We want a desk globe for the gift trade: something for a study or a bookshelf that people spin while they're on the phone and now and then really use as a rough map. It should look at home among classic furniture. We expect to sell 20,000 a year. The map comes from our printer as paper gores for a 127 mm ball, so that size is fixed. The map and all numerals are handled separately; leave them off your design. The ball should lean like the Earth, 23.5 degrees give or take one. I'd like people to read the latitude of any place to within 3 degrees, looking at it square on, from either side. They should also be able to compare the hour in two places.

It has to fit a shelf space 160 mm wide, 145 mm deep and 240 mm high, and weigh no more than 450 g. A light fingertip, 0.2 N at the equator, should start it turning either way, and it must stay where it's left. It should stand on a 15 degree slope whichever way it faces, and not scratch the desk. People will pick it up by whatever part they grab first, and somebody will lean a hand straight down on the ball, so allow 100 N for that. Dry indoor use only.

We're a homeware exporter with our own wood and metal workshops and finishing rooms. Around us are the usual suppliers of castings, pressings, plastics, glass, leather, textiles, plating and standard hardware, so you have plenty of choice.

## Design

**What the lean does to the loads**

With the axis 23.5 degrees from upright, 92% of any vertical load runs down the axis and 40% goes sideways. A hollow plastic ball weighs about 1.15 N, so in normal use the lower pole carries about 1 N. Under the 100 N hand it carries 92 N, with about 20 N sideways at each pole.

The ball must start easily yet stay put. Friction has to be low, but a heavy side must not overcome it.

**What holds the ball**

| Choice | Options | Outcome |
|---|---|---|
| Frame | Half ring from pole to pole | Chosen: one side of the map stays open, and the ring carries the latitude scale |
| | Full ring from pole to pole | 159 mm wide and about 70 g heavier, so 440 g of the 450; covers the map on two sides |
| | Horizontal cradle ring | With a 3 mm gap and an 8 mm band it is 127 + 22 = 149 mm deep; the limit is 145 |
| Pivot | Fixed axle right through | Chosen: its shoulders stop the frame from squeezing the ball |
| | A short pin at each pole | A frame sprung in with 31 N would press on the ball and raise the starting force to about 1 N |
| Lower bearing | Loose plastic spacer | Chosen: keeps the ball's hub off the meridian's plating |
| | Longer hub on the ball | Rubs through the lacquer and plating |

The half ring, the meridian, runs from 68.2 to 79.5 mm radius and is 4 mm thick. A 4 mm axle can't pass through a 4 mm edge, so the ends swell into eyes 12 x 8 mm. That rules out a ring simply cut from 4 mm plate and points to a casting.

**Spinning freely, stopping anywhere**

The shells run on the axle in 4.3 mm bores, 0.3 mm loose. The south hub, 7.7 mm across, takes the thrust on the spacer. At a friction coefficient of 0.3 the hub drags 1.06 N x 0.3 x 3.25 mm = 1.0 N mm, and the bores add about 0.3. Divided by the 63.5 mm radius, that is 0.02 N at the equator.

At a coefficient of 0.2 the drag still holds a centre of mass about 2 mm off the axis. The hollow is nine times the volume of the plastic, so a mould core 0.2 mm off centre uses that up. The 2.2 mm wall must therefore be even.

**Keeping the axle still without pinching the ball**

The axle's shoulders are 158.5 mm apart and the eyes' outer faces 159.0. The finials, which are cap nuts, meet the eyes first, spring them in by 0.5 mm, then lock on the shoulders. The arc's stiffness is 2EI/(πR³), about 62 N/mm, so each collar presses with 31 N. That holds the axle with 2 x 31 x 0.2 x 3.25 = 40 N mm against the bores' 0.3.

With 0.25 mm of scatter on the casting and 0.1 mm on the axle, the nip stays between 0.15 and 0.85 mm. The ball has 1.0 mm of end play before tightening and 0.5 mm after.

**Reading latitude and hours**

V-grooved ticks on both faces of the meridian come every 1⅔ degrees, longer at each five and right across at each ten. A clear disc with 24 ticks lies loose on the north hub, where a finger turns it against the map. It is 1 mm thick on a 1.5 mm hub, so the hub meets the eye before the disc does. The same disc is cemented at the south pole.

**Standing up**

About 250 g sits above the base, centred some 115 mm over the desk. With a 120 g wooden base the whole balances about 83 mm up and 5 mm to the meridian's side. On an 80 mm pad it tips at atan(35/83), about 23 degrees, so no ballast is needed. The same base in solid zinc would weigh 1.1 kg.

A slotted post grips the meridian. A flat on the arc's edge stands on the slot's floor and sets the lean, and one M3 screw from behind passes through the meridian, so the globe can be lifted by it. The slot's cheeks are 9 mm high. At 12 mm they would cover most of the scale from about 56 to 66 degrees south. The floor lies 80 mm below the arc's centre, so at 9 mm they bare 80 - 9 - 68.2 = 2.8 mm of it. The screw sits 4 mm above the floor, where its whole head still bears on the cheek. At 0.4 N m it pulls with about 670 N, so it takes 670 x 4 / 82 = 33 N sideways at the ball's centre to rock the meridian in the slot. An M5 stud pulls the post down on the wood. At 0.6 N m it pulls with about 600 N, or 3.6 MPa on the post's 167 mm² foot.

**Pieces and how they are made**

| Piece | Material | Process and what it asks |
|---|---|---|
| Shells (2) | Black ABS | Injection moulded, drilled at the pole; parted at the equator, even wall, draft |
| Pole caps (2) | Clear acrylic | Injection moulded, ticks in the mould; one shape for both poles |
| Spacer | Acetal | Injection moulded, cored from the hidden side |
| Meridian | Zinc, brass-plated and lacquered | Die-cast with its ticks; drafted edges; bores and thread drilled in one jig |
| Post | Brass | Turned from 16 mm bar, then slotted and cross-drilled |
| Finials (2) | Brass | Drilled, tapped and form-turned from bar |
| Axle | Free-cutting steel, zinc-plated | 4 mm bright bar, shouldered and threaded |
| Base | Acacia, stained walnut and varnished | Turned in two chuckings; the top step is the second grip |
| Pad | Self-adhesive felt | Die-cut ring |

Bought: M5 x 40 stud, large M5 washer, spring washer and nut, and an M3 x 8 button-head screw. The large washer spreads the pull on the wood, and the spring washer, flat at first, keeps a little pull as the wood dries.

**Order of assembly**

1. Screw the stud into the post and pass it down through the base. Fit washers and nut from below, tighten to 0.6 N m, and stick on the pad.
2. Stand the meridian in the slot and tighten the screw to 0.4 N m.
3. Cement the shells together and the south cap on its hub. Lay the loose dial on the north hub.
4. Lock one finial on the axle.
5. Put the spacer on the meridian's spigot and slide the ball in from the side, with 1.0 mm to spare.
6. Feed the axle down from the north. Play in the upper eye lets its tip wander about 2.2 mm; a funnel inside the south shell catches 2.6.
7. Lock the south finial, then check spin and end play.

Stud, screw and finials take threadlocker.

**Check against the brief**

| Target | Verdict |
|---|---|
| Classic look | To be tested with buyers; wood and brass are chosen for it |
| 127 mm ball | Met |
| Lean 23.5 ± 1 degrees | To be tested: 23.7 as drawn, which settles at 23.5 once the nip bends the arc, or 23.3 at the largest nip, and so leaves room for 0.15 mm of error across the 11 mm flat. Drawn at 23 it would settle at about 22.8, and 0.05 mm would use up the rest |
| 160 x 145 x 240 mm | Met: about 142 x 127 x 211 |
| 450 g | Met: 370 g |
| Latitude within 3 degrees, any place | Not shown yet: about 2.6 at the nominal nip, but 1.92 + 0.83 = 2.75 at the largest, before the scatter of spacer, shells and pasted map. That must be added up before release; if the total passes 3, the ticks must be centred on the ball. From about 56 to 66 degrees south the post leaves only the inner 2.8 mm of the ticks in sight, so there they are counted from 55 or 70 |
| Compare hours | Met: 24 ticks |
| Start at 0.2 N | Met by calculation: 0.02 N |
| Stays where left | To be tested; depends on even walls |
| 15 degree slope | Tipping met: about 23. Sliding to be tested: the felt needs a friction coefficient of 0.27 |
| No scratches | Met: it stands on felt |
| Picked up by any part | To be tested |
| 100 N hand | Met by calculation at the wood under the post, with 5.9 MPa against about 10; the rest to be tested |

Under the hand, the arc sees about 40 MPa from the load and up to 57 from the nip, against a yield of about 200 for zinc. The south hub sees 92 N on 24.5 mm², or 3.8 MPa. The wood decides the size of the post's foot. On a foot no wider than the 12 mm post, clamping, load and the 6.3 mm offset would add up to about 13 MPa at its edge, where acacia bears about 10, so it might dent. The foot is therefore 16 mm across: 700 N / 167 mm² + 630 N mm / 367 mm³ = 5.9 MPa.

Other trade-offs:
- The spacer sets the ball 1.7 mm north of the arc's centre, so the equator reads 1.5 degrees off, or nearly 1.8 with the finials tight. That is most of the latitude error.
- End play may stray by 0.4 mm, hence the check at assembly.
- Only friction stops the post from turning on the base. A sideways push of roughly 13 N on the meridian's far edge could shift it. This stays open: it needs a locating pin between post and base, which isn't in the model yet.
- Zinc relaxes over the years, but a tenth of the nip force still holds the axle.

design.py (build123d, millimetres) builds the pieces and their assembly, and ends with product, the parts list, where each made piece names the folder of its shop programs. Its other words: bodies: what moves as one, the first standing still; joins: how the copies of a body hold; joints: a tree, each at 0 in the pose drawn; order: each copy with the way it comes from, and how far; show: about six seconds of the product at work; carries: the load of its use; yearly: how many are made in a year; spec: the ratings, loads, sizes and flows of such a product; turn: leaves its place by turning.

FILE: design.py
"""Desk globe: a sphere that spins in a graduated half meridian, on a post and a turned wooden base."""
from math import cos, radians, sin, sqrt, tan

from build123d import *


# Sphere: two shells, lapped at the equator; the pasted map that would hide their seam is left off
GLOBE_R = 127 / 2
TILT = 23.7  # of the axle from upright; the nip bends the arc and takes off 0.2
WALL = 2.2
LAP, LAP_DRAFT, LAP_EDGE = 3, 0.5, 0.3
LAP_GAP = 0.2  # room a side for cement and the mouldings' scatter
POLE_Z = GLOBE_R - 0.2  # a small land seats the cap
HUB_D, HUB_H = 7.7, 1.5  # centres the cap and takes the thrust
BEARING_D, POLE_BOSS_D, POLE_BOSS_H = 4.3, 9, 6
FUNNEL_D, FUNNEL_ANGLE = 7.5, 60  # finds the axle's tip inside the sphere
LEAD_IN = 0.5  # at the mouths that the axle enters
DRAFT = 1.5

# Pole caps, spacer and axle
CAP_D, CAP_T, CAP_EDGE = 26, 1, 0.3
CAP_HOLE = HUB_D + 0.3
HOURS, HOUR_R, HOUR_L, HOUR_W, HOUR_DEPTH = 24, 10.5, 3, 0.5, 0.15  # the hour dial's ticks
SPACER_D = 14
SPACER_TOP, SPACER_WALL, SPACER_PLAY, SPACER_ROOT = 1.5, 1.2, 0.2, 0.4
END_PLAY = 1  # of the sphere, before the finials take up the nip
NIP = 0.5  # the axle's shoulders lie this much closer than the eyes' outer faces
AXLE_D, AXLE_EDGE = 4, 0.2
TIP_D, TIP_PITCH, TIP_L, TIP_CHAMFER = 3, 0.5, 5.5, 0.4  # the axle's M3 ends
RELIEF_D, RELIEF_W = 2.3, 1

# Finials
FINIAL_H, FINIAL_D, COLLAR_H, COLLAR_EDGE = 10, 8.4, 2.2, 0.3
BALL_R, NECK_R, NECK_SLOPE = 3.4, 0.6, 35
FINIAL_TAP, FINIAL_HOLE = 7.2, 8  # depths of M3 thread and drill

# Meridian
ARC_IN, ARC_OUT = 68.2, 79.5
ARC_T, EYE_T = 4, 8
EYE_W, EYE_BLEND = 12, 4
EYE_IN = ARC_IN - 0.7
EYE_HOLE = 4.2
SPIGOT_D, SPIGOT_H = 6.4, 2.5  # on the south eye, inside the spacer
TICK_STEP, TICKS_EACH_WAY = 10 / 6, 56
TICK_LENGTHS = (ARC_OUT - ARC_IN + 2, 4.5, 4.5, 6, 4.5, 4.5)  # in each ten degrees; the first runs right across
TICK_DEPTH, TICK_VEE = 0.4, [(0, 0), (1.4, -0.95), (1.4, 0.95)]  # the groove's section, from its root outward
OFFSET = 7  # from the post to the meridian's centre
FOOT_W, FOOT_DROP = 11, ARC_OUT + 0.5  # the flat that stands in the post

# Post
POST_D, POST_H, CROWN_H, POST_EDGE, SOLE_EDGE = 12, 21, 1, 0.4, 0.2  # low enough to bare the scale's inner edge
SOLE_D, SOLE_H = 16, 2  # spreads the load on the wood
BEAD_D, BEAD_Z, BEAD_H, BEAD_ROOT = 13.4, 9.5, 1.4, 0.25
SLOT_W, SLOT_Z = ARC_T + 0.3, 12
SCREW_D, SCREW_PITCH, SCREW_L, SCREW_Z = 3, 0.5, 8, 16  # ISO 7380 M3x8, from behind
HEAD_D, HEAD_H, SOCKET_AF = 5.7, 1.65, 2
SPOT_D, SPOT_Y = 6, 5.1  # the head's seat on the rear cheek
SCREW_HOLE, SCREW_HOLE_L = 3.4, SCREW_L + 0.6  # ends blind in the front cheek
STUD_D, STUD_PITCH, STUD_L = 5, 0.8, 40  # M5
STUD_GRIP, STUD_TAP, STUD_HOLE = 7.5, 8.7, 9.9  # depths of stud, thread and drill

# Base
BASE_D, BASE_H, BASE_EDGE = 93, 35, 4
STEP_D, STEP_H, STEP_EDGE = 46, 5.5, 1
SKIRT_H, SHOULDER = 5, (36, 24.5)  # the dome rises from the skirt, and flattens at this radius and height
BASE_HOLE, RECESS_D, RECESS_H = 5.5, 18, 12
PAD_D, PAD_T = 80, 1
WASHER_D, WASHER_HOLE, WASHER_T = 15, 5.3, 1  # ISO 7093 M5
LOCK_D, LOCK_HOLE, LOCK_T = 9.2, 5.1, 1.2  # DIN 127 B M5
NUT_AF, NUT_H = 8, 4.7  # ISO 4032 M5

AXLE_SHOULDER = ARC_OUT - NIP / 2
AXLE_L = 2 * (AXLE_SHOULDER + TIP_L)
HUB_Z = POLE_Z + HUB_H
SPACER_H = 2 * (EYE_IN - HUB_Z) - END_PLAY
GLOBE_RISE = EYE_IN - END_PLAY - HUB_Z  # of the sphere's centre over the meridian's, along the axle
POST_Z = PAD_T + BASE_H
SEAT_Z = PAD_T + RECESS_H
CENTRE = (OFFSET, (SLOT_W - ARC_T) / 2, POST_Z + SLOT_Z + FOOT_DROP)
FOOT = Rot(0, TILT, 0) * Pos(-OFFSET, 0, -FOOT_DROP)  # where the post meets the meridian
NORTH = (-sin(radians(TILT)), 0, cos(radians(TILT)))
UP = (Align.CENTER, Align.CENTER, Align.MIN)
DOWN = (Align.CENTER, Align.CENTER, Align.MAX)


def hemisphere():
    with BuildPart() as shell:
        with BuildSketch(Plane.XZ):
            Circle(GLOBE_R)
            Circle(GLOBE_R - WALL, mode=Mode.SUBTRACT)
            with Locations((0, POLE_Z)):
                Trapezoid(POLE_BOSS_D, POLE_BOSS_H, 90 - DRAFT, rotation=180, align=(Align.CENTER, Align.MIN))
            Rectangle(GLOBE_R, POLE_Z, align=Align.MIN, mode=Mode.INTERSECT)
            fillet(vertices().sort_by_distance((POLE_BOSS_D / 2, GLOBE_R - WALL))[0], WALL / 2)
        revolve(axis=Axis.Z)
        with BuildSketch(Plane.XY.offset(POLE_Z)):
            Circle(HUB_D / 2)
        extrude(amount=HUB_H, taper=LAP_DRAFT)
        with Locations((0, 0, HUB_Z)):
            CounterSinkHole(BEARING_D / 2, BEARING_D / 2 + LEAD_IN, counter_sink_angle=90)
        with Locations(Location((0, 0, POLE_Z - POLE_BOSS_H), (180, 0, 0))):
            CounterSinkHole(BEARING_D / 2, FUNNEL_D / 2, counter_sink_angle=FUNNEL_ANGLE)
    return shell.part


def lap_edges(shell):
    return shell.edges().filter_by(GeomType.CIRCLE).filter_by(lambda e: abs(e.radius - GLOBE_R + WALL / 2) < WALL / 4)


def make_north_shell():
    with BuildPart() as shell:
        add(hemisphere())
        with BuildSketch():  # rebate
            Circle(GLOBE_R - (WALL - LAP_GAP) / 2)
        extrude(amount=LAP + LAP_GAP, taper=LAP_DRAFT, mode=Mode.SUBTRACT)
        fillet(lap_edges(shell), LAP_EDGE)
    return shell.part


def make_south_shell():
    with BuildPart() as shell:
        add(hemisphere())
        with BuildSketch(Plane.XZ):  # lip
            with Locations((GLOBE_R - WALL, 0)):
                Trapezoid((WALL - LAP_GAP) / 2, LAP, 90 - LAP_DRAFT, rotation=180, align=(Align.MAX, Align.MIN))
        revolve(axis=Axis.Z)
        fillet(lap_edges(shell), LAP_EDGE)
    return shell.part


def make_pole_cap():
    """At the north pole it lies free on the hub as the hour dial; at the south pole it is cemented and guards the map."""
    with BuildPart() as cap:
        Cylinder(CAP_D / 2, CAP_T, align=UP)
        fillet(edges().sort_by(Axis.Z)[-1], CAP_EDGE)
        Hole(CAP_HOLE / 2)
        with BuildSketch(Plane.XY.offset(CAP_T)):
            with PolarLocations(HOUR_R, HOURS):
                Rectangle(HOUR_L, HOUR_W)
        extrude(amount=-HOUR_DEPTH, mode=Mode.SUBTRACT)
    return cap.part


def make_spacer():
    socket = (SPIGOT_D + SPACER_PLAY) / 2
    with BuildPart() as spacer:
        with BuildSketch():
            Circle(SPACER_D / 2)
        extrude(amount=SPACER_H, taper=LAP_DRAFT)
        with BuildSketch(Plane.XZ):  # cored from below: a socket for the meridian's spigot, and a groove round it
            Trapezoid(2 * socket, SPACER_H - SPACER_TOP, 90 - LAP_DRAFT, align=(Align.CENTER, Align.MIN))
            with Locations((socket + SPACER_WALL, 0)):
                Trapezoid(SPACER_D / 2 - socket - 2 * SPACER_WALL, SPACER_H - SPACER_TOP, 90 - DRAFT, align=Align.MIN)
            fillet(vertices().group_by(Axis.Y)[-1], SPACER_ROOT)
            split(bisect_by=Plane.YZ)
        revolve(axis=Axis.Z, mode=Mode.SUBTRACT)
        with Locations((0, 0, SPACER_H)):
            CounterSinkHole(EYE_HOLE / 2, EYE_HOLE / 2 + LEAD_IN, counter_sink_angle=90)
    return spacer.part


def make_axle():
    """The finials meet the eyes first and spring the meridian in by the nip, which holds the axle still.
    They then lock on its shoulders, before the sphere is pinched."""
    with BuildPart() as axle:
        Cylinder(AXLE_D / 2, AXLE_SHOULDER, align=UP)
        chamfer(edges().sort_by(Axis.Z)[-1], AXLE_EDGE)
        with Locations((0, 0, AXLE_SHOULDER)):
            Cylinder(RELIEF_D / 2, RELIEF_W, align=UP)
        with Locations((0, 0, AXLE_L / 2)):
            Cylinder(TIP_D / 2, TIP_L - RELIEF_W, align=DOWN)
        chamfer(edges().sort_by(Axis.Z)[-1], TIP_CHAMFER)
        mirror(about=Plane.XY)
    return axle.part


def drilled(d, pitch, depth):
    """Half section of a blind tapped hole that rises from z = 0, with the drill's point."""
    core = (d - pitch) / 2
    return [(0, 0), (d / 2, 0), (d / 2, depth), (core, depth), (0, depth + core * tan(radians(20)))]


def make_finial():
    with BuildPart() as finial:
        with BuildSketch(Plane.XZ):
            r = FINIAL_D / 2
            Polygon((0, 0), (r, 0), (r, COLLAR_H), (0, COLLAR_H + r * tan(radians(NECK_SLOPE))), align=None)
            with Locations((0, FINIAL_H - BALL_R)):  # the ball is a little wider than high
                SlotOverall(FINIAL_D, 2 * BALL_R)
            split(bisect_by=Plane.YZ)
            fillet(vertices().sort_by_distance((r / 2, FINIAL_H - 2 * BALL_R))[0], NECK_R)
            fillet(vertices().group_by(Axis.X)[-1].sort_by(Axis.Y)[:2], COLLAR_EDGE)
            Polygon(*drilled(TIP_D, TIP_PITCH, FINIAL_HOLE), align=None, mode=Mode.SUBTRACT)
        revolve(axis=Axis.Z)
    return finial.part


def tick_planes(k):
    """Square to the k-th tick from the equator, at the root of its groove on each face."""
    latitude = radians(k * TICK_STEP)
    out = Vector(-cos(latitude), 0, sin(latitude))
    off_axle = (ARC_IN + min(TICK_LENGTHS) / 2) * cos(latitude)
    thickness = max(ARC_T, EYE_T * sqrt(max(0, 1 - (2 * off_axle / EYE_W) ** 2)))
    for side in (Vector(0, -1, 0), Vector(0, 1, 0)):  # the back has the same scale
        yield Plane(out * (ARC_IN - 1) + side * (thickness / 2 - TICK_DEPTH), x_dir=side, z_dir=out)


def make_meridian():
    """The axle lies along z, the arc on its -x side."""
    lean = ARC_T / 2 * tan(radians(2 * DRAFT))
    with BuildPart() as meridian:
        with BuildSketch(Plane.YZ.rotated((0, -2, 0))):
            Polygon((0, ARC_IN), (ARC_T / 2, ARC_IN + lean), (ARC_T / 2, ARC_OUT - lean), (0, ARC_OUT), align=None)
            mirror(about=Plane.YZ)
        revolve(axis=-Axis.Y, revolution_arc=176)
        with BuildSketch(Plane.XY.offset(EYE_IN), Plane.XY.offset(-ARC_OUT)):  # the ends swell into eyes
            Ellipse(EYE_W / 2, EYE_T / 2)
            Rectangle(EYE_W / 2 + 1, ARC_T, align=(Align.MAX, Align.CENTER))
            fillet(vertices().group_by(Axis.X)[1], EYE_BLEND)
        extrude(amount=ARC_OUT - EYE_IN)
        with Locations((0, 0, -EYE_IN)):
            Cylinder(SPIGOT_D / 2, SPIGOT_H, align=UP)
        with Locations((0, 0, ARC_OUT), Location((0, 0, -ARC_OUT), (180, 0, 0))):
            CounterSinkHole(EYE_HOLE / 2, EYE_HOLE / 2 + LEAD_IN, ARC_OUT, counter_sink_angle=90)
        with Locations(FOOT):  # foot
            Box(FOOT_W, ARC_T, 3, align=UP)
        with Locations(FOOT * Location((0, 0, SCREW_Z - SLOT_Z), (-90, 0, 0))):  # tapped M3
            Hole(SCREW_D / 2)
        for length in sorted(set(TICK_LENGTHS)):  # V-grooved ticks
            ticks = [k for k in range(-TICKS_EACH_WAY, TICKS_EACH_WAY + 1) if TICK_LENGTHS[k % len(TICK_LENGTHS)] == length]
            with BuildSketch(*[plane for k in ticks for plane in tick_planes(k)]):
                Polygon(*TICK_VEE, align=None)
            extrude(amount=length + 1, mode=Mode.SUBTRACT)
    return meridian.part


def turned_post():
    with BuildPart() as post:
        with BuildSketch(Plane.XZ):
            r = POST_D / 2
            Polygon((0, 0), (r, 0), (r, POST_H - CROWN_H), (ARC_T / 2, POST_H), (0, POST_H), align=None)
            fillet(vertices().sort_by_distance((r, POST_H))[0], POST_EDGE)
            with Locations((0, BEAD_Z)):
                Rectangle(BEAD_D / 2, BEAD_H, align=(Align.MIN, Align.CENTER))
            fillet(vertices().group_by(Axis.X)[-1], POST_EDGE)
            fillet(vertices().sort_by_distance((r - 1, BEAD_Z))[:2], BEAD_ROOT)
            Rectangle(SOLE_D / 2, SOLE_H, align=Align.MIN)
            fillet(vertices().group_by(Axis.X)[-1], SOLE_EDGE)
            fillet(vertices().sort_by_distance((r, SOLE_H))[0], BEAD_ROOT)
            Polygon(*drilled(STUD_D, STUD_PITCH, STUD_HOLE), align=None, mode=Mode.SUBTRACT)
        revolve(axis=Axis.Z)
    return post.part


def make_post():
    with BuildPart() as post:
        add(turned_post())
        with Locations((0, 0, SLOT_Z)):
            Box(BEAD_D, SLOT_W, POST_H, align=UP, mode=Mode.SUBTRACT)
        with Locations(Location((0, SPOT_Y, SCREW_Z), (-90, 0, 0))):  # the screw draws the meridian against the rear cheek
            Cylinder(SPOT_D / 2, POST_D, align=UP, mode=Mode.SUBTRACT)
            Cylinder(SCREW_HOLE / 2, SCREW_HOLE_L, align=DOWN, mode=Mode.SUBTRACT)
    return post.part


def make_base():
    with BuildPart() as base:
        with BuildSketch(Plane.XZ):
            with BuildLine():
                root = (STEP_D / 2, BASE_H - STEP_H)
                Polyline(root, (STEP_D / 2, BASE_H), (0, BASE_H), (0, 0), (BASE_D / 2, 0), (BASE_D / 2, SKIRT_H))
                flank = TangentArc((BASE_D / 2, SKIRT_H), SHOULDER, tangent=(0, 1))
                TangentArc(SHOULDER, root, tangent=flank % 1)
            make_face()
            fillet(vertices().sort_by_distance((BASE_D / 2, 0))[0], BASE_EDGE)
            fillet(vertices().sort_by_distance(root)[:2], STEP_EDGE)
        revolve(axis=Axis.Z)
        with Locations(Rot(180, 0, 0)):
            CounterBoreHole(BASE_HOLE / 2, RECESS_D / 2, RECESS_H)
    return base.part


def make_pad():
    with BuildPart() as pad:
        Cylinder(PAD_D / 2, PAD_T, align=UP)
        Hole(RECESS_D / 2)  # lets a socket spanner reach the nut
    return pad.part


def make_stud():
    with BuildPart() as stud:
        Cylinder(STUD_D / 2, STUD_L, align=DOWN)
        chamfer(edges().sort_by(Axis.Z)[0], 0.6)
    return stud.part


def make_screw():
    with BuildPart() as screw:
        Cylinder(HEAD_D / 2, HEAD_H, align=UP)
        fillet(edges().sort_by(Axis.Z)[-1], 1.4)
        Cylinder(SCREW_D / 2, SCREW_L, align=DOWN)
        chamfer(edges().sort_by(Axis.Z)[0], 0.35)
        with BuildSketch(Plane.XY.offset(HEAD_H)):
            RegularPolygon(SOCKET_AF / 2, 6, major_radius=False)
        extrude(amount=-1.1, mode=Mode.SUBTRACT)
    return screw.part


def make_washer():
    with BuildPart() as washer:
        Cylinder(WASHER_D / 2, WASHER_T, align=UP)
        Hole(WASHER_HOLE / 2)
    return washer.part


def make_spring_washer():
    with BuildPart() as washer:
        Cylinder(LOCK_D / 2, LOCK_T, align=UP)
        Hole(LOCK_HOLE / 2)
        with Locations(Location((LOCK_D / 2, 0, LOCK_T / 2), (30, 0, 0))):  # the slanting split
            Box(LOCK_D / 2, 0.3, 4 * LOCK_T, mode=Mode.SUBTRACT)
    return washer.part


def make_nut():
    with BuildPart() as nut:
        with BuildSketch():
            RegularPolygon(NUT_AF / 2, 6, major_radius=False)
        extrude(amount=NUT_H)
        Hole(STUD_D / 2)
    return nut.part


if __name__ == "__main__":
    polar = Location(CENTRE, (0, -TILT, 0))
    globe = polar * Pos(0, 0, GLOBE_RISE)
    north, south = Rot(0, 0, 0), Rot(180, 0, 0)
    cap, finial = make_pole_cap(), make_finial()
    assembly = Compound(children=[
        Location((0, 0, PAD_T)) * make_base(),  # Base-1
        Location((0, 0, 0)) * make_pad(),  # Pad-1
        Location((0, 0, POST_Z)) * make_post(),  # Post-1
        Location((0, 0, POST_Z + STUD_GRIP)) * make_stud(),  # Stud-1
        Location((0, 0, SEAT_Z - WASHER_T)) * make_washer(),  # Washer-1
        Location((0, 0, SEAT_Z - WASHER_T - LOCK_T)) * make_spring_washer(),  # Spring washer-1
        Location((0, 0, SEAT_Z - WASHER_T - LOCK_T - NUT_H)) * make_nut(),  # Nut-1
        polar * make_meridian(),  # Meridian-1
        Location((0, SPOT_Y, POST_Z + SCREW_Z), (-90, 0, 0)) * make_screw(),  # Screw-1
        polar * Pos(0, 0, -EYE_IN) * make_spacer(),  # Spacer-1
        globe * north * make_north_shell(),  # North shell-1
        globe * south * make_south_shell(),  # South shell-1
        *[globe * pole * Pos(0, 0, POLE_Z) * cap for pole in (north, south)],  # Pole cap
        polar * make_axle(),  # Axle-1
        *[polar * pole * Pos(0, 0, ARC_OUT) * finial for pole in (north, south)],  # Finial
    ])

SOUTH = [-v for v in NORTH]
product = {
    "name": "Desk globe",
    "yearly": 20000,
    "pieces": {
        "Base": {"folder": "base", "material": "acacia", "finish": "walnut"},
        "Pad": {"folder": "pad", "material": "felt", "finish": "black felt"},
        "Post": {"folder": "post", "material": "brass C360", "finish": "brass", "threads": [
            {"male": False, "d": STUD_D, "pitch": STUD_PITCH, "from": [0, 0, 0], "to": [0, 0, STUD_TAP]}]},
        "Meridian": {"folder": "meridian", "material": "zinc", "finish": "brass", "threads": [
            {"male": False, "d": SCREW_D, "pitch": SCREW_PITCH, "from": (FOOT * Pos(0, ARC_T / 2, SCREW_Z - SLOT_Z)).position,
             "to": (FOOT * Pos(0, -ARC_T / 2, SCREW_Z - SLOT_Z)).position}]},
        "North shell": {"folder": "north_shell", "material": "ABS", "finish": "black plastic"},
        "South shell": {"folder": "south_shell", "material": "ABS", "finish": "black plastic"},
        "Pole cap": {"folder": "pole_cap", "material": "acrylic", "finish": "clear"},
        "Spacer": {"folder": "spacer", "material": "acetal (POM)", "finish": "#d9d5de plastic"},
        "Axle": {"folder": "axle", "material": "free-cutting steel 11SMnPb30", "finish": "zinc steel", "threads": [
            {"male": True, "d": TIP_D, "pitch": TIP_PITCH, "from": [0, 0, end * (AXLE_SHOULDER + RELIEF_W)], "to": [0, 0, end * AXLE_L / 2]}
            for end in (1, -1)]},
        "Finial": {"folder": "finial", "material": "brass C360", "finish": "brass", "threads": [
            {"male": False, "d": TIP_D, "pitch": TIP_PITCH, "from": [0, 0, 0], "to": [0, 0, FINIAL_TAP]}]},
        "Stud": {"bought": f"ROD M{STUD_D}x{STUD_L}"},
        "Screw": {"bought": f"ISO7380 M{SCREW_D}x{SCREW_L}"},
        "Washer": {"bought": "large or penny washer ISO7093 M5, 15 x 1, zinc steel", "material": "mild steel", "finish": "zinc steel", "grams": 1.2},
        "Spring washer": {"bought": "spring lock washer M5, DIN 127 B, 5.1 x 9.2 x 1.2", "material": "zinc steel", "finish": "zinc steel", "grams": 0.4},
        "Nut": {"bought": f"ISO4032 M{STUD_D}"},
    },
    # The spacer is free on its spigot and may creep round with the sphere; it is counted with the stand
    "bodies": {"stand": ["Base-1"], "sphere": ["North shell-1", "South shell-1", "Pole cap-2"], "hour dial": ["Pole cap-1"]},
    "joins": [  # stud, screw and finials also take threadlocker, which is not listed
        ["North shell-1", "South shell-1", "glue"],
        ["Pole cap-2", "South shell-1", "glue"],
        ["Pad-1", "Base-1", "glue"],  # self-adhesive
    ],
    "joints": [{"name": "turn", "type": "hinge", "on": "stand", "moves": "sphere", "at": CENTRE, "axis": NORTH},
               {"name": "dial", "type": "hinge", "on": "sphere", "moves": "hour dial", "at": CENTRE, "axis": NORTH}],
    "order": [
        {"put": ["Base-1"]},
        {"group": "post", "steps": [{"put": ["Post-1"]}, {"put": ["Stud-1"], "from": [0, 0, -1], "travel": 15}]},
        {"put": ["@post"], "from": [0, 0, 1], "travel": 45},
        # The nut takes 0.6 N m and no more, so that the post doesn't sink into the wood
        *[{"put": [copy], "from": [0, 0, -1], "travel": 20} for copy in ("Washer-1", "Spring washer-1", "Nut-1", "Pad-1")],
        {"put": ["Meridian-1"], "from": [0, 0, 1], "travel": 25},
        {"put": ["Screw-1"], "from": [0, 1, 0], "travel": 15},
        {"group": "sphere", "steps": [
            {"put": ["South shell-1"]},
            {"put": ["North shell-1"], "from": NORTH, "travel": 30},
            {"put": ["Pole cap-2"], "from": SOUTH, "travel": 15},
            {"put": ["Pole cap-1"], "from": NORTH, "travel": 15}]},
        {"group": "axle", "steps": [{"put": ["Axle-1"]}, {"put": ["Finial-1"], "from": NORTH, "travel": 15}]},
        {"put": ["Spacer-1"], "from": NORTH, "travel": 15},
        {"put": ["@sphere"], "from": [0, -1, 0], "travel": 120},
        {"put": ["@axle"], "from": NORTH, "travel": AXLE_L + 10},
        {"put": ["Finial-2"], "from": SOUTH, "travel": 15},
    ],
    "show": [{"move": {"dial": 100}, "seconds": 1}, {"move": {"turn": 720}, "seconds": 3.5}, {"move": {"turn": 540}, "seconds": 1.5}],
    "carries": [{"on": ["North shell-1"], "newtons": 10}],  # a hand laid on the sphere
    "spec": {"size": [143, 127, 212], "grams": 370,
             "loads": [{"on": "North shell-1", "newtons": 100, "way": [0, 0, -1]}]},  # a hand leant on it
}
